Hello,

We run a chain of distribution warehouses and need a driverless pallet stacker: a truck that fetches pallets from the floor, puts them into racking, and can be taken over by hand with a tiller. People walk in the same aisles. We would take 300 a year, for two-shift work indoors on level concrete, at 5 °C and up.

It has to lift 1,500 kg, with the load's centre 600 mm from the fork face. Loads come on Euro pallets (800 × 1,200 × 144 mm, 100 mm from floor to top deck), taken lengthwise, and on a few 1,300 mm long pallets of the same section. On the floor they stand in rows only 100 mm apart. The top beams are at 2.8 m, a lift from the floor may take 30 s, and pipes hang at 4.0 m. We also feed a conveyor at 1.4 m under a mezzanine. There, as in our doorways, nothing on the truck may stand above 2.6 m.

Please keep it within 1,050 mm wide, 3,100 mm long and 1,700 kg with its battery, because of our goods lifts. It should travel at 1.5 m/s and, fully loaded, stop within 2 m of detecting a person. It must meet ISO 3691-4 and stand a 6 % side slope with the full load at full height.

Our batteries are 24 V, 375 Ah lead-acid in steel trays, 284 × 624 × 627 mm and 290 kg, and are rolled in sideways. One should last two hours of steady work. The lift motor should be rated 3 kW, as our service stock is. The halls already have navigation reflectors, upright strips centred 2.3 m above the floor.

The truck will be built by a steel fabrication and machine shop. Its lathes do not take long bars, and it has no station for brushing the edges of large sheets.

Regards,
Warehouse Engineering

# The design

**Where the load stands**

The mass limit settles the layout. A counterbalanced truck would have its front axle about 250 mm behind the fork face, so the load acts 850 mm ahead of it. 1,500 × 0.85 / 1,700 puts the truck's own centre of mass 0.75 m behind that axle just to balance, with no reserve. The load has to stand between wheels.

Straddle legs outside the pallet would give a wide track, but the rows leave only 100 mm between pallets, which a 100 mm leg fills. So the arms go under the forks and into the pallet. A Euro pallet leaves 227 mm between its runners on each side. My forks are 185 wide, 385 apart between centres, and their tops come down to 95 mm, 5 below the deck boards. The price is a track of only 385 mm, which will come back in the stability check.

Each arm is a solid 100 × 60 bar of S355. The load puts 1,500 × 1,575 / 1,900 = 1,240 kg on the load rollers and the truck adds about 400, so each arm's end carries 8 kN. Over the 1.33 m to the mast bulkhead, less the arm's own weight, that gives about 170 MPa. A 100 × 60 × 8 hollow section has 40 cm³ instead of 60 and would see about 260 MPa at every lift, so it loses. Each arm ends in a tandem bogie with two 85 mm rollers, which fits under the lowered fork on a level floor.

The forks are folded from 6 mm plate, with two 15 mm ribs each that pass the arms by 7.5 mm a side. At the fork face, 7.4 kN × 0.6 m on 29 cm³ gives 150 MPa. They are 1,200 long and end level with a Euro pallet. At 1,300 they would carry the long pallets over their whole length, but stand 100 beyond a Euro pallet, which is all that a row leaves.

**Lifting under the mezzanine**

A one-piece mast for 2.8 m beams would not pass a 2.6 m door. A plain two-stage mast grows as soon as it lifts, and would meet the mezzanine. I therefore use two stages with full free lift: the carriage first climbs 1,550 mm inside the inner mast, and then the inner mast climbs 1,550 mm.

Three plunger cylinders share one pump, and pressure alone sets the order. The 60 mm centre ram lifts the carriage through a 2:1 chain: 1,640 kg × 9.81 × 2 / 2,827 mm² = 114 bar. The two 30 mm side rams lift the inner mast as well: 1,840 kg × 9.81 / 1,414 mm² = 128 bar. The centre ram's own plunger and crosshead bring the first to 115 bar; friction adds a little to both. Cold oil eats into that step, so the centre ram gets a DN10 hose. At 5 °C I estimate that it loses 6 bar, still to be tested.

At 11 L/min the forks rise 130 mm/s, and 128 bar × 11 L/min is 2.35 kW of oil power, about what a 3 kW motor can drive through a gear pump. An extended side plunger stands 1,600 mm free and buckles at about 32 kN; it carries 9.0. The leaf chain breaks at 98 kN and carries 16.1, a factor of 6.

The carriage's rollers stand 365 apart. 14.7 kN × 0.92 m / 0.365 m, shared by two, is 18.5 kN each from the payload, and nearly 20 with the carriage. They are rated 72 kN static. The rail suffers more: the line pressure is about 800 MPa, which is high for S355.

**One wheel that drives, steers and brakes**

The 230 mm drive wheel turns under a slewing ring. If its motor turned with it, the 35 mm² phase leads would have to follow through 180°. I stand the motor still on the steering axis and let the gearbox turn below it: a 17:68 spur pair and a 10:50 bevel pair, 20:1 in all. At 2,820 rpm that is 1.7 m/s. Rolling 3,000 kg at 2 % resistance needs 68 N m at the wheel; the drive gives 220, and 480 at peak.

Turning the tyre on the spot takes about 0.7 × 4.6 kN × 25 mm = 80 N m, and the standing motor's own torque can add some 25. The steering motor's 50 N m through a 23:115 gear pair gives 230 after losses.

The spring brake holds 32 N m, or 5.6 kN at the tread. With 470 kg on that wheel, the floor's grip sets the stop and not the brake. Two sprung castors beside it steady the truck. Six 1 mm shims in each come out one by one as the drive tyre wears.

**A battery through the side frames**

The tray lies across the truck between two bulkheads and rolls out through either side. That cuts a 364 mm wide opening into the very plates that carry the mast's moment, so they are 15 mm S355. At 12 mm I estimate 294 MPa at the lower corners, a margin of only 1.2 to yield. The 3 mm more, on the outside, give 294 × 12 / 15 = 235 MPa, a margin of 1.5, for some 12 kg. This is to be tested with strain gauges. Trunk cables cross above the battery in steel ducts and rise inside the two posts of the electronics box.

**Seeing people and reflectors**

A safety scanner looks through a slot in the front guard, and one at each front corner covers the flanks. A two-channel safety controller picks their fields from speed and steering angle, and cuts the main contactor and the brake's feed. It also limits speed by fork height, down to 0.3 m/s above the free lift. The navigation laser stands on a post with its window at 2,329 mm, level with the reflectors.

**What the shop makes**

Most pieces are laser-cut plate, folded where needed, and welded. Without a brushing station, the skirt, the guard's band and the corner rails would keep square laser edges where hands can reach them, so these are broken with a hand grinder before painting. The two gear housings are sand-cast iron with 1.5° draft and 3 mm of machining stock, since their bowls would be awkward weldments. Hood, lid, console and sensor tray are thermoformed from 3 mm ABS: large, open shapes with leaning walls that suit a one-sided form. The tiller's head has screw wells and bosses inside, so its shells are moulded in PA6-GF30. Its keypad cover is printed in PA12.

The side plungers are 1,636 mm long, too long for the lathes, so their seal lead-in is milled from two sides and ground. Motors, brake, pump unit, bearings, bevel set, chain, castors, scanners and controllers are bought.

Chassis, mast and carriage are welded and painted first. Then come bogies and castors, the complete drive unit, pump, tiller column and overhead frame. The mast is bolted on with its cylinders inside, and the battery and covers follow. The hood goes on last and comes off by four screws.

**Check against the brief**

- 1,500 kg at 600 mm: met for a single lift in the forks, arms and chain as worked above. The fatigue life of the welded forks, arms and side frames in two-shift work has to be worked out. The side frames and the rails' tracks are to be tested, and the rails need a harder steel if they roll out.
- Pallets: met. The forks pass the Euro entry, though with only 5 mm under the deck boards, and at 1,200 mm they end level with a Euro pallet; light sensors in the tips stop the truck. The long pallets overhang them by 100.
- Rows 100 mm apart: met for the arms and forks, which stay within the pallet. Between two full rows the body has only 43 mm a side. The 0.2 m docking field would see those pallets, so its shape on the flanks must be settled first, and driving in there is to be tested.
- 2.8 m beams in 30 s: met by the lift alone; the pallet's underside reaches 3,095 mm, and the full stroke takes 24 s, which leaves the stabiliser wheels 6 s to come down.
- 1.4 m conveyor: met, 1,545 mm on free lift alone.
- 2.6 m doors and mezzanine: met, 2,358 mm; at the conveyor, pallet and goods together must stay under 1,200.
- Pipes at 4.0 m: met by the truck, 3,624 mm over the crosshead. At full stroke the carton drawn on the pallet reaches 4,027, so the lift needs a limit by load height, which isn't in the model yet.
- Size: met, 914 mm wide over the corner rails and 2,584 long.
- 1,700 kg: not shown yet. I estimate the parts drawn at about 1,480, which leaves 220 for the stabiliser wheels and the fork-side scanner; both must be added to the sum.
- 1.5 m/s: met, 1.7.
- Tiller: met. The scanners stay live in manual, so toward the operator the truck only creeps at 0.3 m/s.
- Stop within 2 m: to be tested. At a grip of 0.7, 3.2 kN stops 3,000 kg from 1.7 m/s in 1.35 m, which leaves 0.38 s for scanner, controller and brake to act. If they need more, the top speed must drop.
- Two hours: to be tested; 300 usable Ah at a mean of 100 A is three.
- Battery and 3 kW lift motor: met. The tray's 284 × 627 mm passes the 364 × 641 opening, and the pump's motor is rated 3 kW.
- Reflectors: met in height, 29 mm over their centres; a raised mast or load hides those behind the truck, so each hall's layout must be checked for enough others.
- 5 °C: to be tested, for the order of the rams.
- 300 a year: not shown; the shop's hours and the cost of moulds and patterns are still to be reckoned.
- ISO 3691-4: **missed** on the fork side, and otherwise to be assessed. No safety scanner looks past the fork tips, so fork-first travel needs slow speed and marked zones. People walk there too, so a safety scanner must cover that side and stop the truck; where it can see past a load has to be worked out.
- 6 % side slope: **missed**. I estimate about 4.5 %, because the arms bend and their track is narrow. Full height with full load is for level floors at creep speed only. Stabiliser wheels beside the mast must come down before it rises loaded, roll along as the truck creeps up to the rack, and fold up within the 914 mm of the corner rails; their reach has to be worked out for 6 % and tilt-tested, and they cost mass and lift time.

One more weak spot remains. The centre ram's hose loop rolls at about 75 mm, not far above its least bend radius of 50, so it is a wear part.

The model that follows has neither the stabiliser wheels nor the fork-side scanner nor the lift's limit by load height yet. It can't be released for building until all three are in it.

design.py (build123d, millimetres) builds the pieces and their assembly, and ends with product, the parts list, where each made piece names the folder of its shop programs. Its other words: bodies: what moves as one, the first standing still; joins: how the copies of a body hold; joints: a tree, each at 0 in the pose drawn; stops: copies that meet at the end of a range; loops: pins that close a linkage; couples: gears, screws, belts and cables; rolls: how it runs on the floor; cables: drawn only; order: each copy with the way it comes from, and how far; show: about six seconds of the product at work; along: threaded on before the wire is fixed; carries: the load of its use; yearly: how many are made in a year; spec: the ratings, loads, sizes and flows of such a product; drives: what moves each axis; tools: tool points with their payload; harnesses: wires and cables with their ends, holds and runs, cut to length. Part 1 of 7:

FILE: design.py
"""Driverless tiller pallet stacker, 24 V, 1,500 kg, with a two-stage free-lift mast.

The truck's own x runs from the forks to the drive end, which leads, and is zero at the back of the mast rails.
STANCE sets the truck on the floor with its drive end toward -y."""

from functools import cache
from math import acos, atan, atan2, cos, degrees, hypot, pi, radians, sin, tan

from build123d import *


UP, DOWN, FORE, AFT, LEFT, RIGHT = (0, 0, 1), (0, 0, -1), (1, 0, 0), (-1, 0, 0), (0, 1, 0), (0, -1, 0)
STANCE, FLIP = Rot(0, 0, -90), Rot(180, 0, 0)
SIDES = (-1, 1)
CUT = Mode.SUBTRACT
LEAD_IN, TIGHT = 0.5, 0.02  # chamfer at the mouth of a fit; interference of a bearing seat
EDGE_BREAK = 0.3

# ISO metric threads and heads
PITCH = {3: 0.5, 4: 0.7, 5: 0.8, 6: 1, 8: 1.25, 10: 1.5, 12: 1.75, 16: 2}
CLEAR = {3: 3.4, 4: 4.5, 5: 5.5, 6: 6.6, 8: 9, 10: 11, 12: 13.5, 16: 17.5}
CAP_HEAD = {3: (5.5, 2.5), 4: (7, 3), 5: (8.5, 4), 6: (10, 5), 8: (13, 6), 10: (16, 8), 12: (18, 10), 16: (24, 14)}  # diameter, key
BUTTON_HEAD = {4: (7.6, 2.2, 2.5), 5: (9.5, 2.75, 3), 6: (10.5, 3.3, 4), 8: (14, 4.4, 5), 10: (17.5, 5.5, 6)}  # diameter, height, key
HEXAGON = {6: (10, 4, 5.2), 8: (13, 5.3, 6.8), 10: (16, 6.4, 8.4), 16: (24, 10, 14.8)}  # across flats, bolt head, nut
WASHERS = {5: (5.3, 10, 1), 6: (6.4, 12, 1.6), 16: (17, 30, 3)}  # ISO 7089: bore, outside, thickness
PORT_D, PORT_PITCH, PORT_DEPTH, PORT_DRILL, PORT_SPOT = 13.16, 1.337, 12, 11.8, (20, 3)  # ISO 228 G1/4 oil ports


def facing(at, way, across=None):
    """The place whose z axis points along way."""
    return Plane(at, x_dir=across or (LEFT if abs(way[0]) > 0.99 else Vector(LEFT).cross(Vector(way)) if abs(way[1]) < 0.99 else FORE), z_dir=way).location


def wall_at(x):
    return facing((x, 0, 0), FORE)


def point(place, x=0, y=0, z=0):
    return tuple(round(v, 3) for v in (place * Pos(x, y, z)).position)


def heading(place, way=UP):
    return tuple(round(v, 6) for v in (place * Pos(way)).position - place.position)


def polar(radius, angle):
    return radius * cos(radians(angle)), radius * sin(radians(angle))


def bolt_circle(diameter, count, start=0):
    return [polar(diameter / 2, start + 360 * k / count) for k in range(count)]


def corners(a, b):
    return [(i * a / 2, j * b / 2) for i in SIDES for j in SIDES]


def span(width, middle=0):
    return middle - width / 2, middle + width / 2


def sleeve(bore, outside, z0, z1, edge=LEAD_IN):
    return [(d, z, edge) if edge else (d, z) for d, z in ((bore, z0), (outside, z0), (outside, z1), (bore, z1))]


# Chassis
BODY_HALF, FRAME_T, BODY_Z = 400, 8, 30
INSIDE = BODY_HALF - FRAME_T
SIDE_T = 15  # the side frames carry the mast's moment round the door openings
SIDE_HALF = INSIDE + SIDE_T
MAST_WALL, DRIVE_WALL = (66, 76), (444, 452)  # the two bulkheads of the battery bay
BAY_X = (MAST_WALL[1], DRIVE_WALL[0])
BAY_MIDDLE = sum(BAY_X) / 2
MAST_WALL_TOP, BAY_TOP, FRAME_TOP = 957, 852, 800
MAST_WALL_SHOULDER = 830  # its edge backs the relief slot of each frame's fold, which is welded shut and dressed
SKIRT_X, SKIRT_TOP, SKIRT_CORNER = (706, 870), 285, 160
CORNER_CENTRE = (SKIRT_X[1] - SKIRT_CORNER, BODY_HALF - SKIRT_CORNER)
DOOR_X, DOOR_Z, DOOR_W, DOOR_H, DOOR_T, DOOR_GAP, LATCH_Z = 261, 110, 358, 638, 3, 3, 612
DOOR_NOTCH, DOOR_NOTCH_Z = (9, 16), 380  # a notch to lever the door out
SILL_CORNER, DOOR_STOP_PITCH, DOOR_STOP_LAP = 12, 180, 5  # the stops are welded where the opening's head bends least, and the battery passes under them
SILL_SEAM_X, SILL_SEAM_TOP, SILL_SEAM = 450, 96, (3, 0.3)  # the seam beside the door is engraved, and the sill runs through behind it
BATTERY, BATTERY_Z, FLOOR_T, RUNNER_PITCH, RUNNER = (284, 624, 627), 113, 5, 250, (30, 20)
BED_ROLLER_D, BED_ROLLER_Y = 19, range(-378, 379, 108)  # KR19 cam followers
STOP_Y, STOP_H, BAY_GUIDE_T, BAY_GUIDE_Z, BATTERY_PLAY = 345, 65, 6, (190, 690), 2
KEEPER_AT, KEEPER_LIP, LID_KEEPER_AT = (-30, 748), 13, (200, 354.5)
WEB_Y, SHELF_Z, BASE_T = (188, 198), (338, 350), 12
STEER_X, WELL_D, BASE_JIG_HOLES = 635, 352, corners(300, 320)
PLATE_BOLTS = [(x, s * 214) for x in (-105, -5, 95) for s in SIDES]
PUMP_FEET = [(488, 275), (488, 325), (762, 285)]
TRUNK_Z = 775
BAY_WAYS = [(-340, TRUNK_Z), (340, TRUNK_Z), (-200, 790), (210, 790)]  # cable and hose ways through both bulkheads
WAY_D = 32
DUCT_W, DUCT_Z, DUCT_T, DUCT_TONGUE, DUCT_TIES = 56, (-21, 14), 3, (32, 36), span(210)  # the ducts' floors lie above the door openings
TRUNK_DUCT_Y = 353
DUCTS = [Pos(BAY_MIDDLE, *at) for at in (*[(s * TRUNK_DUCT_Y, TRUNK_Z) for s in SIDES], BAY_WAYS[2])]

# Support arms and tandem bogies
# The rated load bends each arm by 170 MPa at the mast bulkhead. Its welds there end at half height, clear of the stretched underside.
FORK_Y, ARM_W, ARM_Z = 192.5, 100, (25, 85)
BOGIE_X, BOGIE_PITCH, LOAD_D, LOAD_W, AXLE_D = -1265, 108, 85, 76, 20
CHEEK_X, CHEEK_T, BOGIE_ROOM, LINK_T, LINK_GAP = (-118, 145), 12, 102, 8, 82
ROCK_ARM, ROCK_HOLE, ROCK_RANGE = 28, 14, 6  # a pin in a wide hole of each link limits the rocking
ARM_L = DRIVE_WALL[0] - BOGIE_X - BOGIE_ROOM
AXLE_L, AXLE_PIN = LINK_GAP + 2 * LINK_T, (4, 40)
RUNNER_TOP = ARM_Z[1] + FLOOR_T + RUNNER[1]
BED_ROLLERS = [facing((BAY_MIDDLE + s * (RUNNER_PITCH - RUNNER[0]) / 2, y, BATTERY_Z - BED_ROLLER_D / 2), (-s, 0, 0)) for s in SIDES for y in BED_ROLLER_Y]
BAY_WALLS = [Pos(x, 0, 0) * Rot(0, 0, turn) for x, turn in zip(BAY_X, (0, 180))]
BAY_GAP = (BAY_X[1] - BAY_X[0] - BATTERY[0]) / 2
WIRE_AT, WIRE_SCREWS = (-70, -FORK_Y), [(0, -38), (0, 38)]  # height encoder

# Castors, side rails and scanner guard
CASTOR_X, CASTOR_Y, CASTOR_H, CASTOR_D, CASTOR_TRAIL, CASTOR_HOLES = 590, 302, 130, 100, 30, corners(80, 60)
CASTOR_PLATE, CASTOR_SHIM_T, CASTOR_SHIMS = (104, 85), 1, 6  # a shim comes out of each pack for every millimetre worn off the drive tyre
BRACKET_Z = CASTOR_H + CASTOR_SHIMS * CASTOR_SHIM_T
SIDE_BOLT_Z, SIDE_BOLT_PITCH, CARRIER_T, CARRIER_SCREW_Z = 176, 180, 4, 148
RAIL_T, RAIL_Z, CORNER_ANGLE, CORNER_REACH = 5, (33, 82, 128), 57, 206
RAIL_SPAN, RAIL_BAND_T, RAIL_NOSE_X = (RAIL_Z[0], RAIL_Z[2] + RAIL_T), 3, 946
RAIL_FLANK = SIDE_HALF + CARRIER_T - CORNER_CENTRE[1]  # the carrier's face, from the centre of the skirt's corner
RAIL_H, RAIL_MIDDLE = RAIL_SPAN[1] - RAIL_SPAN[0], sum(RAIL_SPAN) / 2
RAIL_END_SCREWS = [(915, z) for z in span(50, RAIL_MIDDLE)]  # into the flank of the scanner guard
SIDE_SCANNER_SCREWS, SIDE_LEAD_Z = [(0, -22), (0, 22)], 108
SCANNER_PLATE_T, SCANNER_PLATE_SCREWS, SIDE_SCANNER_H = 5, corners(20, 84), (33, 77)  # its body, and the whole with its window
GUARD_T, GUARD_HALF, GUARD_Z, GUARD_KNEE, GUARD_TIP, GUARD_BOW, SLOT_Z = 6, 235, (33, 280), 109, 196, 420, (128, 186)
GUARD_BOLTS, GUARD_WAY, GUARD_SLEEVE = [(s * 130, 150) for s in SIDES], (135, 232), (14, 2.5, 64)  # the sleeves' tube, wall and length
SCANNER_X, SCANNER_SCREWS = 80, corners(90, 110)
GUARD = Pos(SKIRT_X[1] + GUARD_T, 0, 0)
BOGIES = [Pos(BOGIE_X, s * FORK_Y, LOAD_D / 2) for s in SIDES]
LOAD_ROLLERS = [bogie * Pos(s * BOGIE_PITCH / 2, 0, 0) * Rot(-90, 0, 0) for bogie in BOGIES for s in SIDES]
CASTORS = [Pos(CASTOR_X, s * CASTOR_Y, CASTOR_H) for s in SIDES]
DOORS = [Pos(DOOR_X, s * INSIDE, DOOR_Z) * Rot(0, 0, 90 + 90 * s) * Rot(90, 0, 0) for s in SIDES]
SIDE_SCANNERS = [Pos(CORNER_CENTRE[0], s * CORNER_CENTRE[1], RAIL_Z[2]) * Rot(0, 0, s * CORNER_ANGLE) * Pos(CORNER_REACH, 0, 0) for s in SIDES]
ROLLER_SPACER = (25, 2)  # tube and wall
ROLLER_AXLE = [(0, 0), (AXLE_D - 0.03, 0, LEAD_IN), (AXLE_D - 0.03, AXLE_L, LEAD_IN), (0, AXLE_L)]

# Thermoformed covers
COVER_WALL = 3
HOOD_X, HOOD_Z, HOOD_HEIGHT, HOOD_SLOPE, HOOD_SHOULDER = 455, 287, 605, 9, 22
HOOD_ROWS = [(-60, 390, 449), (200, 385, 439), (400, 375, 428), (640, 357, 408)]  # height, half width, length
HOOD_BOW, HOOD_CORNER, HOOD_DRAFT = 660, 100, 3
SCOOP_HALF, SCOOP_DEPTH, BROW_Z, BROW_SAG = 234, 26, 388, 26
HOOD_CREASES = [  # x, bearing, height, depth: from the flank down to the brow, and from the brow up to the shoulder
    [(195, 90, 484, -1), (240, 90, 462, 1.6), (280, 80, 436, 2), (280, 58, 416, 2), (280, 40, 402, 1.6), (280, 24, 394, -1)],
    [(280, 6, 420, -1), (280, 12, 446, 1.6), (280, 20, 474, 2), (280, 27, 500, 1.6), (280, 32, 520, -1)]]
HOOD_VENT, HOOD_VENT_Z = (200, 10), 352  # the air slot under the brow
HOOD_GAP, HOOD_BRACKET_Y, HOOD_BRACKET_W = 2.5, 276, 80  # the hood slides off forward, clear of the console
HOOD_SCREWS = [(x, s * 300) for x in (70, 190) for s in SIDES]  # on the sloping top, beside the console
HOOD_KNEE = 2.56  # along the slope from the bulkhead to the hood's edge
LID_X, LID_Z, LID_HALF, LID_H = (84, 451), BAY_TOP + 0.1, 362, 43
HANDLE_Y, HANDLE_SPAN = -295, 132
LID_VENT, LID_VENTS = (60, 8), [(-110, y) for y in range(-220, 221, 20)]  # the cells' gas leaves at the mast end of the top
CONSOLE_LENGTH, CONSOLE_HALF, CONSOLE_TOP = 352, 278, 923
CONSOLE_NOSE = [(CONSOLE_LENGTH - 62, CONSOLE_HALF, 58), (CONSOLE_LENGTH, CONSOLE_HALF - 85, 58)]
KNOB_WELL, KNOB_STROKE = (116, 16, 25), 10  # diameter of its floor, depth and lean of its wall; travel of the isolator
TRAY_X, TRAY_HALF, TRAY_Z, TRAY_SLOPE, TRAY_CORNER = (126, 410), 240, (1830, 1940), 14, 150
HOOD_DECK, TRAY_DECK = Plane(Pos(0, 0, HOOD_HEIGHT) * Rot(0, HOOD_SLOPE, 0)), Plane(Pos(0, 0, TRAY_Z[1] - TRAY_Z[0]) * Rot(0, TRAY_SLOPE, 0))
HOOD_TOP = Pos(HOOD_X, 0, HOOD_Z) * HOOD_DECK.location

# Drive unit, all of it. Lengths along the axle count from the middle of the wheel, heights from the floor.
# The housings are joined with flange sealant, and 1.5 L of oil, filled at the breather, stands up to the spur gears.
WHEEL_D, WHEEL_W, RIM_D, WHEEL_BOLTS = 230, 77, 180, bolt_circle(78, 5)
SPUR_MODULE, SPUR_TEETH, SPUR_Z = 2, (17, 68), (260, 280)
BEVEL_MODULE, BEVEL_TEETH, BEVEL_FACE, BEVEL_SHIFT = 3, (10, 50), 22, 0.4
STEER_MODULE, STEER_TEETH, STEER_Z, STEER_ANGLE = 3, (23, 115), (296, 316), 45
PINION_FACE, BACKLASH, TYRE_BOND = 24, 0.2, 0.06
SPUR_CENTRES = SPUR_MODULE * sum(SPUR_TEETH) / 2
STEER_CENTRES = STEER_MODULE * sum(STEER_TEETH) / 2
CAST_DRAFT, CAST_STOCK = 1.5, 3
SNOUT_D, SNOUT_Y, BOWL_Y, BOWL_FLOOR, BOWL_D, BOWL_BORE = 90, -11, (44, 130), 56, 180, 162
WHEEL_SEATS, CROWN_Y, COVER_SCREWS = (18.25, 36), (99, 118), bolt_circle(178, 6)
PAN_Z, PAN_FLOOR, PAN_D, PAN_BORE, PAN_START = 236, 12, 166, 148, 20
SPIGOT_D, SPIGOT_L, PINION_SEATS, TOWER_SCREWS = 66, 37, (212.25, 232), corners(84, 54)
PAN_SCREWS = [(s * x, y) for x, y in ((44, -52), (84, 52), (64, 139)) for s in SIDES]
PAN_DOWELS, PAN_DOWEL = [(s * 80, -5) for s in SIDES], (8, 24)
DOWEL_SLOT_L = 9  # the first dowel places the lid; the second clocks it in a slot along the line between them
PAN_BOSSES, DOWEL_BOSSES = ([(x, y - SPUR_CENTRES) for x, y in spots] for spots in (PAN_SCREWS, PAN_DOWELS))
MESH_SHIM = 0.5  # chosen from 0.1 to 1 for the mounting distances marked on the lapped bevel set
SLEW_PILOT, SLEW_SEAT, DRIVE_END = (177.85, 3), 178, 25  # the inner ring and its seat in the drive plate; the motor shaft, on which the pinion slips at 150 C
SLEW, SLEW_Z, SLEW_OUTER, SLEW_INNER = (110, 240), 314, bolt_circle(217, 8), bolt_circle(139, 8, 22.5)
PLATE_Z, MOTOR_H, MOTOR_SCREWS, BRAKE_SCREWS = (350, 370), 250, bolt_circle(182, 4, 45), bolt_circle(132, 3, 60)
MOTOR_SHAFT, CROSS_PIN_Z, MOTOR_SEAL, MOTOR_WAY, PAN_SCREW_SINK = 20, 333, (40, 62, 7), 44, 11
WHEEL_BORES, PINION_BORES = (58, 64, 72 - TIGHT), (39, 45, 52 - TIGHT)  # as cast, between the bearings, seats
SPIGOT_PLAY, RIM_CORE, CROWN_KEY_Y, STEER_PILOT, SENSOR_PILOT = 0.04, 39, 86, 60, 36
DRAIN_AT, BREATHER_AT, FILLER_WAY = (0, 66), (0, 142), polar(142, 12)  # steering brings the breather under the filler way
STEER_FLANGE, SENSOR_FLANGE = corners(74, 74), bolt_circle(72, 3)
DRIVE = Pos(STEER_X, 0, 0)
AXLE = DRIVE * Pos(0, 0, WHEEL_D / 2) * Rot(-90, 0, 0)
UPRIGHT = DRIVE * Pos(0, SPUR_CENTRES, 0) * Rot(0, 0, 90)
KEY_ANGLE = 180 / SPUR_TEETH[1]
STEER_MOTOR, STEER_SENSOR = (DRIVE * Pos(*polar(STEER_CENTRES, s * STEER_ANGLE), PLATE_Z[1]) for s in SIDES)
STEER_MESH, SENSOR_MESH = (Rot(0, 0, 180 + 180 / STEER_TEETH[0] + s * STEER_ANGLE * (1 + STEER_TEETH[1] / STEER_TEETH[0])) for s in SIDES)
PINION_DROP = PLATE_Z[1] - STEER_Z[0] + 2
WHEEL_RIM, RIM_BORE, RIM_SEAT = [(0, -WHEEL_W / 2), (RIM_D - TYRE_BOND, -WHEEL_W / 2, 1), (RIM_D - TYRE_BOND, WHEEL_W / 2, 1), (0, WHEEL_W / 2)], 45, (104, -28)
WHEEL_SHAFT = [(0, -36), (44.95, -36, 1), (44.95, -28), (100, -28, 1), (100, -14, 1), (50, -14), (50, 0, 1), (35 + TIGHT, 0), (35 + TIGHT, 116, LEAD_IN), (27, 116), (27, 119), (30, 119), (30, 128, 1), (0, 128)]
# A 20 degree cone leads the lip onto the pinion's seal land (DIN 3760). The motor is lowered on two guide studs, so the teeth pass clear of the lip.
PINION_CONE = ((35, 40), (40, 47))
MOTOR_PINION = [(0, 0), (38, 0, 1.5), (38, PINION_FACE), (28, PINION_FACE), (28, PINION_CONE[0][1]), *PINION_CONE, (40, 87, 1), (DRIVE_END, 87, LEAD_IN), (DRIVE_END, 50), (0, 50)]
SPUR_GEAR = [(25, -11.75, LEAD_IN), (36, -11.75, LEAD_IN), (36, 0), (140, 0, LEAD_IN), (140, 20, LEAD_IN), (25, 20, LEAD_IN)]
STEER_PINION = [(20, 0, LEAD_IN), (75, 0, LEAD_IN), (75, PINION_FACE, LEAD_IN), (40, PINION_FACE), (40, 36, LEAD_IN), (20, 36, LEAD_IN)]
SENSOR_PINION = [(10, 6, LEAD_IN), (75, 6, LEAD_IN), (75, 18, LEAD_IN), (28, 18), (28, 36, LEAD_IN), (10, 36, LEAD_IN)]

# Mast
CHANNEL, MAST_Z, MAST_X, OUTER_Y, INNER_Y = (120, 50, 18), (35, 2050), -60, 395, 341
STAGE_LIFT, FORK_LOW, FORK_Z = 1550, 95, 410  # each stage's travel; the fork tops lowered and as drawn
RAISED = FORK_Z - FORK_LOW
BRIDGE_T, TOP_BRIDGE_X, TOP_BRIDGE_Z = 10, 125, (1765, 2045)
SILL_Z, BLOCK_Y, BLOCK_Z, BLOCK_BOLT_PITCH = (ARM_Z[1], ARM_Z[1] + 20), 370, (200, 640), 40
INNER_BRIDGE_Z, INNER_BRIDGE_H, INNER_BRIDGE_X, RAM_SEAT_T = (SILL_Z[1], 860, 1885), 160, 26, 30
MAST_BOLTS = [(s * BLOCK_Y, z) for s in SIDES for middle in BLOCK_Z for z in span(BLOCK_BOLT_PITCH, middle)]
ROLLER_D, ROLLER_Z = 83.2, (80, 445)  # 0.8 under the rolled track; heights with everything lowered
ROLLER_SHIM, SIDE_ROLLER, SIDE_ROLLER_Z = (3, 4.5), (14, 30), 28.7  # shim packs of 0 to 3 set the side rollers 0.3 off the webs
ROLLER_STUB = [(0, -14), (24.9, -14, 1), (24.9, 0), (48, 0), (48, ROLLER_SHIM[0], LEAD_IN), (35 + TIGHT, ROLLER_SHIM[0]), (35 + TIGHT, 20, LEAD_IN), (0, 20)]
STOP_NOSE_Z, LIFT_STOP, LIFT_STOP_Y, LIFT_STOP_SCREWS = 300, (15, 25, 70), 277, (15, 55)  # a nose of each carriage cheek meets a block on the top inner bridge
LIFT_STOP_Z = ROLLER_Z[0] + STOP_NOSE_Z + STAGE_LIFT
INNER_RAILS = [Pos(MAST_X, s * INNER_Y, MAST_Z[0]) * Rot(0, 0, 90 + 90 * s) for s in SIDES]
MAST_ROLLERS = [facing((MAST_X, s * INNER_Y, z), (0, s, 0)) for s in SIDES for z in ROLLER_Z]
# Two NUTR25 rollers at the head of the outer mast meet the inner rails after 1 mm of lean, and keep the load's moment off the side rams.
# With the rated load each takes 3.5 kN as the mast starts and 9.5 kN at most; the inner mast's upper rollers carry the last 200 mm
TOP_ROLLER, TOP_ROLLER_GAP, TOP_ROLLER_Z, TOP_COLLAR, ROLLER_EAR_T = (25, 52, 25), 1, 1990, 6, 15
TOP_ROLLER_REACH = TOP_ROLLER[1] / 2 + TOP_ROLLER_GAP
TOP_ROLLERS = [facing((MAST_X - CHANNEL[0] / 2 - TOP_ROLLER_REACH, s * INNER_Y, TOP_ROLLER_Z), (0, -s, 0)) for s in SIDES]

# Plunger cylinders: plunger, bore, tube, gland thread, neck, end screws, bolt of the guide; heights of the seat, of the neck's top and of the closed plunger's end
CENTRE_RAM = dict(rod=60, bore=66, tube=76, thread=78, neck=88, screw=12, bolt=16, seat=140, top=1095, end=1118, stroke=STAGE_LIFT / 2, spare=5)
SIDE_RAM = dict(rod=30, bore=34, tube=42, thread=44, neck=52, screw=10, bolt=10, seat=SILL_Z[1], top=1960, end=2020, stroke=STAGE_LIFT, spare=0.1)
# With the rated load the centre ram needs 115 bar and the side rams 128, so the forks rise before the mast does.
# The oil is HVLP 32. At 11 L/min the centre ram's DN10 hose loses 2.4 bar of that step at 20 C, and 6 bar at 5 C.
FOOT_H, FOOT_PORT_Z, NECK_H, GLAND_DEPTH, GUIDE_H = 55, 40, 45, 26, 25
SEAL_LEAD, BLEED_Z, BLEED_SPOT, BLEED_SEAL = (4, 20), -39, (12, 1), (6.7, 11, 1)  # ISO 5597 lead-in, length and angle; M6 bleeder under each gland
CENTRE_X, SIDE_X, SIDE_Y, STEADY_Z, SIDE_STEADY_Z = -20, 38, 315, (875, 890), 1800
SEAT_HALF, SEAT_REACH, SEAT_GUSSET_H = 50, 40, 120
SCREEN_Y, SCREEN_T = (-290, -150), 3
CENTRE, SIDE_RAMS = Pos(CENTRE_X, 0, 0), [Pos(SIDE_X, s * SIDE_Y, 0) * Rot(0, 0, -90 * s) for s in SIDES]

# Crosshead and leaf chain
# ISO 4347 LH1244: 4 x 4 lacing, plates 18.1 x 3.3, 30.8 over the pins. The wheel's track is 33 wide, and each anchor is a comb for an inner link.
SHEAVE_Z, SHEAVE_GAP, CHEEK_PLATE_T, CHAIN_Y = 95, 41.2, 8, 72
CHAIN_KEEPERS = [polar(88, 90 + s * 35) for s in SIDES]  # pins 3 mm over the chain, which the flanges guide 9 deep
CROSSHEAD_T, CROSSHEAD_SINK = 20, (20, 12)
CHAIN_WHEEL = [(62 - TIGHT, -20, LEAD_IN), (144, -20, 1), (144, -16.5), (126, -16.5), (126, 16.5), (144, 16.5), (144, 20, 1), (62 - TIGHT, 20, LEAD_IN)]
ANCHOR_D, ANCHOR_PIN_Z, ANCHOR_SLOT, ANCHOR_SLOTS = 36, 73, (6.9, 62.5), span(13.2)
BARREL_LUG_Z, CHAIN_LUG_Z, CHAIN_LUG_GAP = (965, 990), (145, 170), 4
ANCHOR_THREAD, LOCK_NUT_H, SPLIT_PIN_D, SPLIT_PIN_Z = (-64, 42), 8, 4, -56  # a lock nut and a split pin follow each loaded nut
CHAIN_ANCHOR = [(0, ANCHOR_THREAD[0]), (16, ANCHOR_THREAD[0], 1.5), (16, ANCHOR_THREAD[1]), (13, ANCHOR_THREAD[1]), (13, 47), (ANCHOR_D, 47), (ANCHOR_D, 82.5, 1), (0, 82.5)]
CROSSHEAD = CENTRE * Pos(0, 0, CENTRE_RAM["end"] + RAISED / 2)
SHEAVE = CROSSHEAD * facing((0, 0, SHEAVE_Z), FORE)
ANCHORS = [Pos(CENTRE_X, CHAIN_Y, BARREL_LUG_Z[1]), Pos(CENTRE_X, -CHAIN_Y, FORK_Z + CHAIN_LUG_Z[1])]
CHAIN_PINS = [anchor * facing((ANCHOR_D / 2, 0, ANCHOR_PIN_Z), AFT) for anchor in ANCHORS]
LOADED_NUTS = [anchor * Pos(0, 0, low - high) * FLIP for anchor, (low, high) in zip(ANCHORS, (BARREL_LUG_Z, CHAIN_LUG_Z))]
COUPLING_L, SPANNER_HOLE = 18, (4, 6)
MANIFOLD, MANIFOLD_INLET, MANIFOLD_PORTS, MANIFOLD_SCREWS, PLUG_THREAD_L = (100, 50, 28), 19, (-28, 28), [(-41, 14), (41, 14)], 13.5
MANIFOLD_OUTLETS = [(MANIFOLD_PORTS[0], -1), (MANIFOLD_PORTS[1], -1), (MANIFOLD_PORTS[0], 1)]

# Carriage; heights count from the fork tops
FORK_FACE, FORK_L, FORK_W, FORK_H, FORK_T, FORK_BEND, FORK_TIP = -340, 1200, 185, 56, 6, 14, 150
TIP_HALF, TIP_RELIEF, SHOE_H = 42, 7, 38
LOAD_CENTRE = 600  # of the rated load, from the fork face
BACK_X, BACK_HALF, BACK_H = (-150, -130), 287, 400
BACK_JIG_HOLES = [(s * FORK_Y, 120) for s in SIDES]  # behind the spacer box
FORK_REACH = BACK_X[0] - FORK_FACE + FORK_L
RIB_T, RIB_L, RIB_Y, GUSSET_T, GUSSET_Y = 15, 950, 65, 10, 67  # the ribs pass the support arms by 7.5 a side; the rated load bends a fork by 150 MPa
NOTCH_PLAY, NOTCH_FLARE, BACK_DROP = 6, (8, 14), 68  # the back's flared notches take the arms before the ribs reach them
SPACER_BOX = [(FORK_FACE - BACK_X[0] + 2, 0), (FORK_FACE - BACK_X[0] + 2, 220), (-114, 294), (0, 294)]
CARRIAGE = Pos(BACK_X[0], 0, FORK_Z)
CARRIAGE_ROLLERS = [facing((MAST_X, s * BACK_HALF, z + RAISED), (0, s, 0)) for s in SIDES for z in ROLLER_Z]
GUSSETS = [s * FORK_Y + t * GUSSET_Y for s in SIDES for t in SIDES]
SPACER_SCREW_X, FORK_WAY, PALLET_EYE_Z, PALLET_EYE_SINK = (-85, -30), (113, -26), 30, 18
RIB_CLIP_X, WALL_CLIP_X = (-250, -600, -950), (-1150, -1240, -1360)  # beside the bogie the tip's cable keeps to the fork's inner wall, 16 from the arm's cheek
FORK_WAYS = [(s * FORK_WAY[0], FORK_WAY[1]) for s in SIDES] + [(0, PALLET_EYE_Z)]
FORK_EYES = [CARRIAGE * facing((8 - FORK_REACH, s * FORK_Y, -25), AFT) for s in SIDES] + [facing((FORK_FACE + PALLET_EYE_SINK, 0, FORK_Z + PALLET_EYE_Z), AFT)]
PALLET, PALLET_X, CARTON_H = (1200, 800, 144), -965, 788  # EN 13698-1

# Tiller
TILLER_X, COLUMN_Z, YOKE_Z, PIVOT_Z = 538, 810, 958, 1050
COLUMN_D, COLUMN_NECK, COLUMN_H = 110, 78, 126
COLUMN_BOLTS, COLUMN_SCREWS = [(y, z) for y in span(110) for z in (730, 765)], bolt_circle(88, 4, 45)
PLINTH_X, PLINTH_SCREWS, SWIVEL_RANGE = (-72, 128), [polar(48, a) for a in (-55, 0, 55)], 90
DOG_ANGLE, DOG_ROOT, DOG_FILLET, HORN_Z, SENSOR_FLAT = 60, 28, 3, (COLUMN_H + 1, COLUMN_H + 20), 14
ISOLATOR_AT, ISOLATOR_SCREWS, ANGLE_SCREWS = (643, 160), [(-24, 0), (24, 0)], [(0, -32), (0, 32)]
YOKE_X, YOKE_HALF, YOKE_T, YOKE_SCREWS = (-40, 38), 31.5, 6, [(-26, 0), (19, 0)]
ARM_LEAN, HEAD_LEAN, TILT_RANGE = 24, 20, 66  # the arm lies level on its lower stop, with a finger's room over the console
ARM_TUBE, ARM_SPAN, HEAD_START, NECK_SCREW_Z = (60, 5, 12), (56, 175), 209, 162
SPRING_CRANK, SPRING_ANGLE, SPRING_PIN_Z, TILT_STOP = 28, 152, 123.5, (28, -70)  # angles from upright toward +x
ZONE_SWITCH_AT, ZONE_SWITCH_L, ZONE_WINDOW = (20, -50), 16, 12  # radius and angle from the arm
HEAD_ROWS = [(-68, 72, 71, 12), (-44, 72, 71, 13), (-18, 72, 75, 16), (15, 74, 90, 22), (48, 80, 110, 26), (80, 84, 122, 28), (115, 85, 124, 28), (150, 84, 120, 28),
             (186, 79, 110, 26), (222, 72, 96, 22)]  # along, depth, width, corner
WING_ROWS = [(28, 84, 150, 62), (100, 122, 88, 46), (158, 163, 30, 22)]  # across, middle, length, depth
HEAD_ENDS = (HEAD_ROWS[0][0] + 0.2, HEAD_ROWS[-1][0] - 0.2)
GRIP_LINE, GRIP_D, SWITCH_Z = [(120, 130), (174, 176), (170, 240), (103, 254)], 30, 256
MOULD_WALL, HEAD_DRAFT, NECK_PAD, NECK_SCREW_PITCH, SWITCH_SPIGOT = 3, 1.5, 4.6, 22, (50, 70)
SWITCH_SCREWS, SHELL_SCREWS = [(y, HEAD_ROWS[-1][0] - 12) for y in span(30)], [(s * y, z) for s in SIDES for y, z in ((85, 112), (171.9, 210), GRIP_LINE[-1])]
MOULD_ROUND, WELL_ROUND, BOSS_WALL = MOULD_WALL / 2, 0.6, 2  # inside corners between walls, and beside a screw's head; the wall round its well
PLINTH_GATE = (8, 1.5)  # an upright land at the foot of its rear wall
SEAM_LAP = 3  # each half of the head runs on past the seam, and is trimmed there once the wings' roots are rounded
HEAD_GATE, HEAD_GATE_AT = (2.8, 2.5), (0, (HEAD_ROWS[0][2] - MOULD_WALL) / 2, HEAD_ENDS[0])  # on the free end of the neck, which looks down the arm
SHUT_OFF, SHROUD_WINDOW_DRAFT = 3, 2  # lean of the head's open ends and of the window's sides, where cavity and core meet
SHROUD_FOOT, SHROUD_D, SHROUD_SILL, SHROUD_WINDOW = YOKE_Z + 0.5 - PIVOT_Z, 136, -52, 64
SHROUD_SPACER, SHROUD_SCREW_Y, TILLER_PIN_L = (18, 29.5), 65.2, 2 * YOKE_HALF + 0.4
KEYPAD_X, KEYPAD_Z, KEYPAD, KEYPAD_SCREWS, KEYS_AT = -46, 122, (80, 120), corners(56, 101), [(-14, 16), (14, 16), (0, -14)]
TILLER_BOARD, TILLER_BOARD_SCREWS, TILLER_BOARD_GAP = (54, 82), corners(42, 70), 8
CONSOLE_DECK, ISOLATOR_HOLE = Plane(HOOD_TOP.inverse() * Pos(TILLER_X, 0, CONSOLE_TOP)), (ISOLATOR_AT[0] - TILLER_X, ISOLATOR_AT[1])
TILLER = Pos(TILLER_X, 0, 0)
PIVOT = Pos(TILLER_X, 0, PIVOT_Z)
TILLER_ARM = PIVOT * Rot(0, ARM_LEAN, 0)
TILLER_HEAD = TILLER_ARM * Pos(0, 0, HEAD_START) * Rot(0, HEAD_LEAN, 0)
ZONE_SWITCH = TILLER_ARM * Rot(0, ZONE_SWITCH_AT[1], 0) * facing((0, ARM_TUBE[1] + 0.5 - ARM_TUBE[0] / 2, ZONE_SWITCH_AT[0]), LEFT)
KEY_FACE = facing((KEYPAD_X, 0, KEYPAD_Z), AFT, RIGHT)
SPRING_FOOT, SPRING_EYE = point(PIVOT * Rot(0, SPRING_ANGLE, 0), z=SPRING_CRANK), point(TILLER_ARM, z=SPRING_PIN_Z)
SPRING_LINE = Vector(SPRING_EYE) - Vector(SPRING_FOOT)
GAS_SPRING = facing(SPRING_FOOT, tuple(SPRING_LINE.normalized()))
COLUMN_SEAT, SPINDLE_SEAT, SENSOR_SEAT = 62 - TIGHT, 35 + TIGHT, 29.9
TILLER_COLUMN = [(COLUMN_SEAT, 0, LEAD_IN), (COLUMN_D, 0, 1), (COLUMN_D, 110, 1), (COLUMN_NECK, 110), (COLUMN_NECK, HORN_Z[1], LEAD_IN), (63, HORN_Z[1]),
                 (63, COLUMN_H + LEAD_IN), (COLUMN_SEAT, COLUMN_H), (COLUMN_SEAT, COLUMN_H - 14), (55, COLUMN_H - 14), (55, 14), (COLUMN_SEAT, 14)]
TILLER_SPINDLE = [(20, -34, 1), (SENSOR_SEAT, -34, LEAD_IN), (SENSOR_SEAT, -6), (SPINDLE_SEAT, -6, LEAD_IN), (SPINDLE_SEAT, -1.6), (33, -1.6), (33, 0), (SPINDLE_SEAT, 0), (SPINDLE_SEAT, COLUMN_H), (42, COLUMN_H), (42, COLUMN_H + 2),
                  (76, COLUMN_H + 2, LEAD_IN), (76, YOKE_Z - COLUMN_Z, LEAD_IN), (20, YOKE_Z - COLUMN_Z, 1)]
TILLER_PIN = [(0, -TILLER_PIN_L / 2), (15.95, -TILLER_PIN_L / 2, LEAD_IN), (15.95, TILLER_PIN_L / 2, LEAD_IN), (0, TILLER_PIN_L / 2)]

# Overhead frame and electronics box
POST, POST_Y, POST_Z = (60, 40, 4), 365, (795, 1760)
POST_X, POST_OUT = MAST_WALL[0] - POST[0] / 2, POST_Y + POST[1] / 2
POST_BOLTS, POST_VENT_Z, TRUNK_TOP = [(s * POST_Y, z) for s in SIDES for z in (812, 885, 935)], 907, 1690
STATION_Z, STATION_SCREWS, STATION_BUTTONS = 1265, [(0, -97), (0, 97)], (73, 20, -28, -76)
PANE_HALF, PANE_Z, PANE_SCREWS = 330, (960, 1390), [(s * 280, z) for s in SIDES for z in (1015, 1337)]
BOX_Z, BOX_HALF, BOX_T, BOX_FRONT, BOX_SIDE_X, PANEL_T = (1393, 1741), 381, 3, 307, 255, 2
BOX_BACK = MAST_WALL[0] + BOX_T
SEAM_Z, ARCH = 1480, [(266, 0), (232, 54, 30), (0, 74, 1000)]
PANEL_SCREW_X, PANEL_SCREW_Z = 244, ((1415, 1440, 1468), (1500, 1680, 1725))  # fascia, cover
CLINCH_HOLE = 6.4
LAMP_AT, SOUNDER_AT, SOUNDER_SCREWS, SERVICE_AT = (172, 1555), (176, 1660), corners(96, 112), (186, 1468)
EARTH_SCREWS = [(136, 1415), (186, 1438)]
DISPLAY, DISPLAY_Z, DISPLAY_SCREWS = (184, 88), 1484, corners(172, 76)
BUTTON_Y, STOP_BUTTON_Y, BUTTON_HOLE = (-200, -158, -118, 195, 230), 135, 22.3  # IEC 60947-5-1
AERIALS, RISER_AT, RISER_D = [(258, s * 290) for s in SIDES], (200, 140), 34
ROOF_RIB_X, ROOF_RIB, ROOF_RIB_GAP, ROOF_SCREWS = 120, (32, 520, 19), span(50, -50), [(141, s * y) for s in SIDES for y in (125, 230)]
STATIONS = [facing((POST_X, s * POST_OUT, STATION_Z), (0, s, 0), (-s, 0, 0)) for s in SIDES]
BUTTONS = [facing((BOX_FRONT, y, DISPLAY_Z), FORE) for y in (*BUTTON_Y, STOP_BUTTON_Y)]

# Sensor head
HEAD_BOLTS, HEAD_SHELF_Z, HEAD_T = [(s * 150, z) for s in SIDES for z in (1895, 1940)], 1975, 4
TRAY_SCREWS, TRAY_RISER = [(x, s * 80) for x in (45, 112) for s in SIDES], (RISER_AT[0] - TRAY_X[0], -RISER_AT[1])
TRAY_FLANGE_T, CANOPY_T = 6, 5
TRAY_FLOOR = Pos(TRAY_X[0], 0, TRAY_Z[0]) * Rot(0, -TRAY_SLOPE, 0)
BEACONS, BEACON_SCREWS = [(200, s * 250) for s in SIDES], [(-26, 0), (26, 0)]
LASER_POST_X, LASER_POST_D, PLATFORM_Z, LASER_X, LASER_Z = 287, 28, 2160, 373, 2193
LEVEL_STUDS, LASER_SCREWS = corners(134, 134), bolt_circle(90, 3)
CANOPY_Z, CANOPY_X, CANOPY_HALF, CANOPY_LEGS, CANOPY_SCREWS = 2092, (68, 250), 190, [(150, s * 62) for s in SIDES], [(x, s * 140) for x in (100, 228) for s in SIDES]
CAMERA_AT, CAMERA_SCREWS = (192, -92), [(0, -35), (0, 35)]
OBSTACLE = Pos(470, 0, 1915) * Rot(0, 51, 0)
OBSTACLE_SCREW_Z, OBSTACLE_HALF, CHEEK_SCREW = (18, 50), 31, (360, 2003)
POST_COLLAR, COLLAR_KNOB_Z = sleeve(LASER_POST_D + 0.3, 62, -50, 0, 1), -32

COOLING_Y, COOLING_Z, COOLING_T = (-350, -100), (378, 745), 8
COOLING_SCREWS = [(y, z) for y in (COOLING_Y[0] + 12, COOLING_Y[1] - 12) for z in (COOLING_Z[0] + 12, COOLING_Z[1] - 12)]
COOL_X, STUD_H = DRIVE_WALL[1] + COOLING_T, 10
PLUG_AT = (135, 785)
PLUG_SCREWS = [(y, PLUG_AT[1]) for y in span(92, PLUG_AT[0])]
UNITS = {  # where it is screwed on; width, height, depth; power studs and sockets on its front
    "Drive controller": dict(at=(COOL_X, -225, 475), size=(230, 140, 52), studs=[(u, 38) for u in range(-90, 91, 30)], sockets=[(-30, -35, 32, 22), (40, -35, 40, 22)]),
    "Steering controller": dict(at=(COOL_X, -275, 660), size=(130, 110, 44), studs=[], sockets=[(28, 25, 22, 16), (-25, 25, 32, 16), (0, -25, 28, 22), (-35, -25, 20, 22)]),
    "Contactor": dict(at=(COOL_X, -150, 660), size=(90, 100, 62), studs=[(-18, 11), (18, 11), (-16, 36)], sockets=[(0, -28, 22, 22)]),
    "Main fuse": dict(at=(DRIVE_WALL[1], 0, 672), size=(130, 40, 26), studs=[(-30, 0), (30, 0), (0, 0)], sockets=[]),
    "Converter": dict(at=(DRIVE_WALL[1], 140, 620), size=(130, 90, 42), studs=[], sockets=[(-25, 0, 18, 22), (25, 0, 18, 22)]),
    "Computer": dict(at=(BOX_BACK, -190, 1630), size=(210, 130, 56), studs=[], sockets=[(66, -35, 16, 16), *[(u, 35, 16, 16) for u in (-66, -22, 22, 66)]]),
    "Safety controller": dict(at=(BOX_BACK, 200, 1630), size=(180, 110, 70), studs=[], sockets=[(-40, -28, 32, 14), (-40, 16, 24, 14)]),
    "Fork hub": dict(at=(BACK_X[1], 60, 80), size=(150, 30, 18), studs=[], sockets=[]),
}
BOARDS = {"Distribution board": dict(at=(DRIVE_WALL[1], 50, 470), size=(200, 110)), "Interface board": dict(at=(BOX_BACK, 0, 1490), size=(200, 110))}
BOARD_T, STANDOFF_H = 1.6, 8
BUS = ["GND", "CANH", "CANL"]
FIELDS = ["FRONT_A", "FRONT_B", "RIGHT_A", "RIGHT_B", "LEFT_A", "LEFT_B"]  # the two safety outputs of each scanner
SELECT = ["SET_A", "SET_A_NOT", "SET_B", "SET_B_NOT"]  # two opposed pairs choose one of each scanner's four field sets
WATCH = ["BRAKE+", "MIRROR", "SPEED_A", "SPEED_B"]  # the brake's safe feed, the contactor's mirror contact, the safety encoder
MODES = ["MANUAL", "AUTO"]
BOX_SUPPLY = ["+24V_BOX", "+24V_SAFE", "+24V_NAV", "GND", "GND", "GND"]
TRUNK = ["KEY", "MIRROR", *FIELDS, "GND", "COIL", *SELECT, "SPEED_A", "SPEED_B", "CANH", "CANL", "ENABLE", "BRAKE+"]  # the safe outputs lie at the end far from KEY
SOCKETS = {  # the place of each socket on its board, and the nets of its pins
    "Distribution board": {
        "J1": ((78, 28), ["+24V_IN", "GND", "GND"]), "J2": ((50, 28), BOX_SUPPLY), "J3": ((-76, 28), TRUNK),
        "J4": ((-42, 28), ["+24V", "GND", "TIP_R", "TIP_L", "PALLET"]), "J5": ((-18, 28), ["+24V", *BUS]), "J6": ((22, 28), ["+24V", *BUS]),
        "J7": ((-18, 0), ["+24V", "ANGLE_0V", "ANGLE_A", "ANGLE_B"]), "J8": ((-72, -28), ["KEY", "PALLET", "TIP_R", "TIP_L", "CANH", "CANL", "ENABLE", "BRAKE-"]),
        "J9": ((-72, 0), ["KEY", "ANGLE_0V", "CANH", "CANL", "ANGLE_A", "ANGLE_B"]), "J10": ((-42, 0), ["COIL", "GND", "MIRROR", "+24V_SAFE"]), "J11": ((-30, -28), ["+24V_SCAN", "GND", *FIELDS[2:4], *SELECT]),
        "J12": ((26, -28), ["+24V_SCAN", "GND", *FIELDS[:2], *SELECT]), "J13": ((53, -28), ["+24V_SCAN", "GND", *FIELDS[4:], *SELECT]), "J14": ((78, -28), ["+24V", *BUS]),
        "J15": ((-3, -28), ["+24V_SAFE", "SPEED_A", "SPEED_B", "GND", "BRAKE+", "BRAKE-"])},
    "Interface board": {
        "J1": ((78, 30), BOX_SUPPLY), "J2": ((-76, 30), TRUNK), "J3": ((45, 30), ["+24V_SAFE", *BUS, "COIL", "ENABLE", *FIELDS, "STOP_A0", "STOP_A3", "STOP_B0", "STOP_B3"]),
        "J4": ((-40, 30), ["+24V_NAV", *BUS]), "J5": ((-18, 30), ["+24V_BOX", *BUS]),
        "J6": ((45, -30), ["+24V_BOX", "KEY", *MODES, *[pin for net in ("PAUSE", "RESET", "START", "CALL") for pin in ("+24V_BOX", net)], "STOP_A0", "STOP_A1", "STOP_B0", "STOP_B1"]),
        "J7": ((-78, 0), ["+24V_BOX", "RESET", "PAUSE", "START", "STOP_A1", "STOP_A2", "STOP_B1", "STOP_B2"]),
        "J8": ((78, 0), ["+24V_BOX", "RESET", "PAUSE", "START", "STOP_A2", "STOP_A3", "STOP_B2", "STOP_B3"]),
        "J9": ((-78, -30), ["+24V_BOX", "LAMP_R", "+24V_BOX", "HORN", "+24V_BOX", "RESET"]), "J10": ((78, -30), ["+24V_BOX", "LAMP_L", "+24V_BOX", "HORN", "+24V_BOX", "RESET"]),
        "J11": ((10, 30), ["+24V_BOX", "BEACON", "+24V_BOX", "BEACON", "+24V_BOX", *BUS]), "J12": ((45, 47), [*SELECT, *WATCH, *MODES])},
    "Tiller board": {"J1": ((0, -26), ["+24V", *BUS]), "J2": ((0, 30), ["+24V", "GND", "TRAVEL", "FORWARD", "REVERSE", "BELLY", "BELLY_NOT"]), "J3": ((16, -19), ["+24V", "GND", "ZONE"])},
}
LOOP_Z = 1130  # the fixed ends of the mast's loops
SIDE_HOSE_D, MAIN_HOSE_D, CLAMP_WALL, CLAMP_REACH = 12.4, 16.6, 2.8, 16  # DN6 and DN10
HOSE_GUIDE_T, HOSE_GUIDE_L, GUIDE_LIP, GUIDE_LIP_X = 4, 920, 22, BRIDGE_T + 8
TROUGH_X, TROUGH_Y, TROUGH_LEAN, TROUGH_R = 34, (112, 284), 15, 10
HOSE_FENCE, HOSE_GUIDE = (Pos(TROUGH_X, y, LOOP_Z) * Rot(0, 0, -s * TROUGH_LEAN) for s, y in zip(SIDES, TROUGH_Y))
CABLE_GUIDE_AT, CLAMP_PAD_AT = (31, -TROUGH_Y[1], LOOP_Z), (BRIDGE_T, 131, 1000)
DUCT_WALLS = {"signal duct": (0, -1), "supply duct": (1, 1), "fork duct": (2, -1), "height duct": (2, 1)}  # the duct of each cable, and its side
TIE_WALLS = {  # the face that carries tie mounts, and how thick its wall is
    "drive bulkhead": (wall_at(DRIVE_WALL[1]), FRAME_T), "drive plate": (Pos(STEER_X, 0, PLATE_Z[1]), 20), "mast bulkhead": (wall_at(MAST_WALL[1]), 10),
    "inner bridge": (wall_at(BRIDGE_T), BRIDGE_T), "fork back": (Pos(0, 0, FORK_Z) * wall_at(BACK_X[1]), 20), "box": (wall_at(BOX_BACK), BOX_T), "sill": (Pos(0, 0, SILL_Z[1]), 20),
    "hose guide": (HOSE_GUIDE * facing((0, 0, 0), RIGHT), HOSE_GUIDE_T), "cable guide": (facing(CABLE_GUIDE_AT, LEFT), HOSE_GUIDE_T),
    "clamp pad": (Pos(CLAMP_PAD_AT) * wall_at(BRIDGE_T), BRIDGE_T),
    **{wall: (DUCTS[k] * facing((0, s * (DUCT_W / 2 - DUCT_T), 0), (0, -s, 0)), DUCT_T) for wall, (k, s) in DUCT_WALLS.items()},
}

TIES = {  # wall, place on it, turn of the mount, on the wall's back
    "riser low": ("drive bulkhead", (-84, 600), 0, False), "riser high": ("drive bulkhead", (-86, 700), 0, False), "tiller riser": ("drive bulkhead", (45, 590), 0, False),
    "left riser": ("drive bulkhead", (222, 640), 0, False), "fork riser": ("drive bulkhead", (-50, 590), 0, False), "height riser": ("drive bulkhead", (-20, 590), 0, False),
    "plate right": ("drive plate", (45, -200), 90, False), "plate back": ("drive plate", (-65, 150), 90, False), "plate left": ("drive plate", (45, 150), 90, False),
    "motor side": ("drive plate", (10, -135), 90, False), "motor front": ("drive plate", (135, -20), 0, False), "motor left": ("drive plate", (0, 122), 90, False),
    "mast foot": ("mast bulkhead", (-110, 320), 0, True), "mast middle": ("mast bulkhead", (-110, 660), 0, True), "sill": ("sill", (28, -150), 0, False),
    "cable riser": ("mast bulkhead", (-200, 930), 0, True), "cable loop": ("cable guide", (0, 0), 0, False),
    "cable in": ("inner bridge", (-130, 1000), 0, False), "cable out": ("inner bridge", (-245, 1000), 0, True),
    "carriage": ("fork back", (-245, 330), 0, False), "hub tie": ("fork back", (60, 340), 0, False),
    "box right": ("box", (-322, 1590), 0, False), "box left": ("box", (322, 1590), 0, False), "board right": ("box", (-190, 1510), 90, False), "board left": ("box", (190, 1510), 90, False),
    "lamps right": ("box", (-200, 1440), 90, False), "lamps left": ("box", (200, 1440), 90, False), "head": ("box", (40, 1620), 0, False),
    **{f"{wall} {end}": (wall, (x, 0), 90, False) for wall in DUCT_WALLS for end, x in zip(("out", "in"), DUCT_TIES)},
}
SIDE_CLAMPS = {  # the steel clamps of the hoses, placed like the ties; those on the bulkhead are reached over the lowest inner bridge
    "hose drop": ("mast bulkhead", (160, 310), 180, True), "short hose": ("mast bulkhead", (195, 310), 0, True),
    "hose left": ("sill", (55, 90), 180, False), "hose right": ("sill", (55, -90), 180, False),
}
MAIN_CLAMPS = {
    "hose riser": ("mast bulkhead", (178, 940), 180, True), "hose loop": ("hose guide", (0, 0), 0, False),
    "hose in": ("clamp pad", (0, 0), 0, False), "hose out": ("inner bridge", (250, 1000), 180, True), "hose low": ("inner bridge", (250, 245), 180, True),
}
CLAMPS = {**SIDE_CLAMPS, **MAIN_CLAMPS}
CLIP_Z = 6
BATTERY_POLES = [(x, -286) for x in span(BATTERY[0] / 2 - 6)]
MOTOR_STUDS = [facing((x, -96, 178), RIGHT) for x in (-36, 0, 36)]
ENCODER_LEADS, POLE_H = (160, 200), 37  # control and safety encoder; the battery's angled terminals
ISOLATOR_STUDS = [facing((x, -30, -52), RIGHT) for x in (-18, 18)]
SOCKET_STUDS = [Pos(u, 0, 22) for u in (-17, 17)]
PUMP_STUDS = [facing((x, -52, 330), RIGHT) for x in (-83, -47)]
PUMP = Pos(625, 292, SHELF_Z[1] + 20)
STAY_AT, STAY_SCREW_X, STAY_T = (308, 663), (555, 585), 5
STAY_Y = PUMP.position.Y + 50 + STAY_T
STAY_MOUNT = facing((DRIVE_WALL[1], *STAY_AT), FORE)
STAY_HOLES = [(x - PUMP.position.X, STAY_AT[1] - PUMP.position.Z) for x in STAY_SCREW_X]
ISOLATOR = Pos(*ISOLATOR_AT, COLUMN_Z - 8)
BATTERY_SOCKET = facing((DRIVE_WALL[0], *PLUG_AT), FORE)

# Standard parts
BEARINGS = {"6204": (20, 47, 14), "6007": (35, 62, 14), "30205": (25, 52, 16.25), "30207": (35, 72, 18.25)}  # ISO 15, ISO 355
CIRCLIPS = {8: (7.6, 0.8, 1.5), 20: (19, 1.2, 2.6), 25: (23.9, 1.2, 3), 35: (33, 1.5, 3.9)}  # DIN 471: groove, thickness, width
KEYS = {6: (6, 6, 25, 3.5), 8: (8, 7, 25, 4), 10: (10, 8, 56, 5)}  # DIN 6885: width, height, length, depth in the shaft
PLUG_SEAL = (10.7, 16, 1.5)  # bonded seal M10: bore, outside, thickness


# ---------------------------------------------------------------- features that many pieces share


def both_sides(half, across=0):
    """A symmetric outline from its half; across is the coordinate that changes sign."""
    return [*half, *[tuple(-v if k == across else v for k, v in enumerate(p)) for p in reversed(half) if p[across]]]


def outline(points, plane=Plane.XY):
    """A sketch through corners (u, v) or (u, v, radius)."""
    spots, ends = [Vector(p[:2]) for p in points], []
    for k, p in enumerate(spots):
        radius = points[k][2] if len(points[k]) > 2 else 0
        back, on = (spots[k - 1] - p).normalized(), (spots[(k + 1) % len(spots)] - p).normalized()
        half = radians(back.get_angle(on)) / 2
        ends.append((p + back * radius / tan(half), p + (back + on).normalized() * (radius / sin(half) - radius), p + on * radius / tan(half)) if radius else (p,))
    with BuildSketch(plane) as sketch:
        with BuildLine():
            for k, corner in enumerate(ends):
                Line(ends[k - 1][-1], corner[0])
                if len(corner) > 1:
                    ThreePointArc(*corner)
        make_face()
    return sketch.sketch


def band(points, thickness, plane=Plane.XY):
    """The section of a bent sheet: one face runs through the points, the metal lies to its left, and a corner gives its inside radius."""
    spots = [Vector(p[:2]) for p in points]
    normals = [Vector(UP).cross(b - a).normalized() for a, b in zip(spots, spots[1:])]
    near, far = [], []
    for p, spot, a, b in zip(points, spots, normals[:1] + normals, normals + normals[-1:]):
        other = spot + (a + b) * (thickness / (1 + a.dot(b)))
        radii = (0, 0) if len(p) < 3 else (p[2] + thickness, p[2]) if a.cross(b).Z > 0 else (p[2], p[2] + thickness)
        near.append((spot.X, spot.Y, radii[0]))
        far.append((other.X, other.Y, radii[1]))
    return outline(near + far[::-1], plane)


def window(u, v, radius=0, plane=Plane.XY):
    """A rectangular sketch between two spans."""
    return outline([(u[0], v[0], radius), (u[1], v[0], radius), (u[1], v[1], radius), (u[0], v[1], radius)], plane)


def pad(sketch, depth, way=UP, mode=Mode.ADD):
    extrude(sketch, depth, dir=way, mode=mode)


def slab(sketch, thickness, mode=Mode.ADD):
    """Extrudes a sketch evenly to both sides of its plane."""
    extrude(sketch, thickness / 2, both=True, mode=mode)


def block(x, y, z, radius=0, mode=Mode.ADD):
    pad(window(x, y, radius, Plane.XY.offset(z[0])), z[1] - z[0], UP, mode)


def boss(diameter, length, at=(0, 0, 0), way=UP, mode=Mode.ADD):
    with Locations(facing(at, way)):
        Cylinder(diameter / 2, length, align=(Align.CENTER, Align.CENTER, Align.MIN), mode=mode)


def holes(diameter, spots, plane=Plane.XY, depth=None):
    """Holes square to a plane: right through, or depth deep behind it (in front of it, if negative)."""
    with Locations(*[plane.location * Pos(u, v, -(depth or 0) / 2) for u, v in spots]):
        Cylinder(diameter / 2, abs(depth or 5000), mode=CUT)


def tapped(size, spots, plane, depth):
    """Blind threads, with the tap drill three pitches deeper."""
    holes(size, spots, plane, depth)
    holes(round(size - PITCH[size], 1), spots, plane, depth + 3 * PITCH[size] * depth / abs(depth))


def chamfered(profile):
    """A turned profile of (diameter, z) or (diameter, z, chamfer) as plain (radius, z) corners."""
    spots, plain = [Vector(p[0] / 2, p[1]) for p in profile], []
    for k, p in enumerate(spots):
        neighbours = (spots[k - 1], spots[(k + 1) % len(spots)])
        plain += [p + (n - p).normalized() * profile[k][2] for n in neighbours] if len(profile[k]) > 2 else [p]
    return [(p.X, p.Y) for p in plain]


def turned(profile, mode=Mode.ADD):
    revolve(outline(chamfered(profile), Plane.XZ), Axis.Z, mode=mode)


def revolved(profile):
    with BuildPart() as piece:
        turned(profile)
    return piece.part


def ring(bore, outside, z0, z1, edge=0):
    return revolved(sleeve(bore, outside, z0, z1, edge))
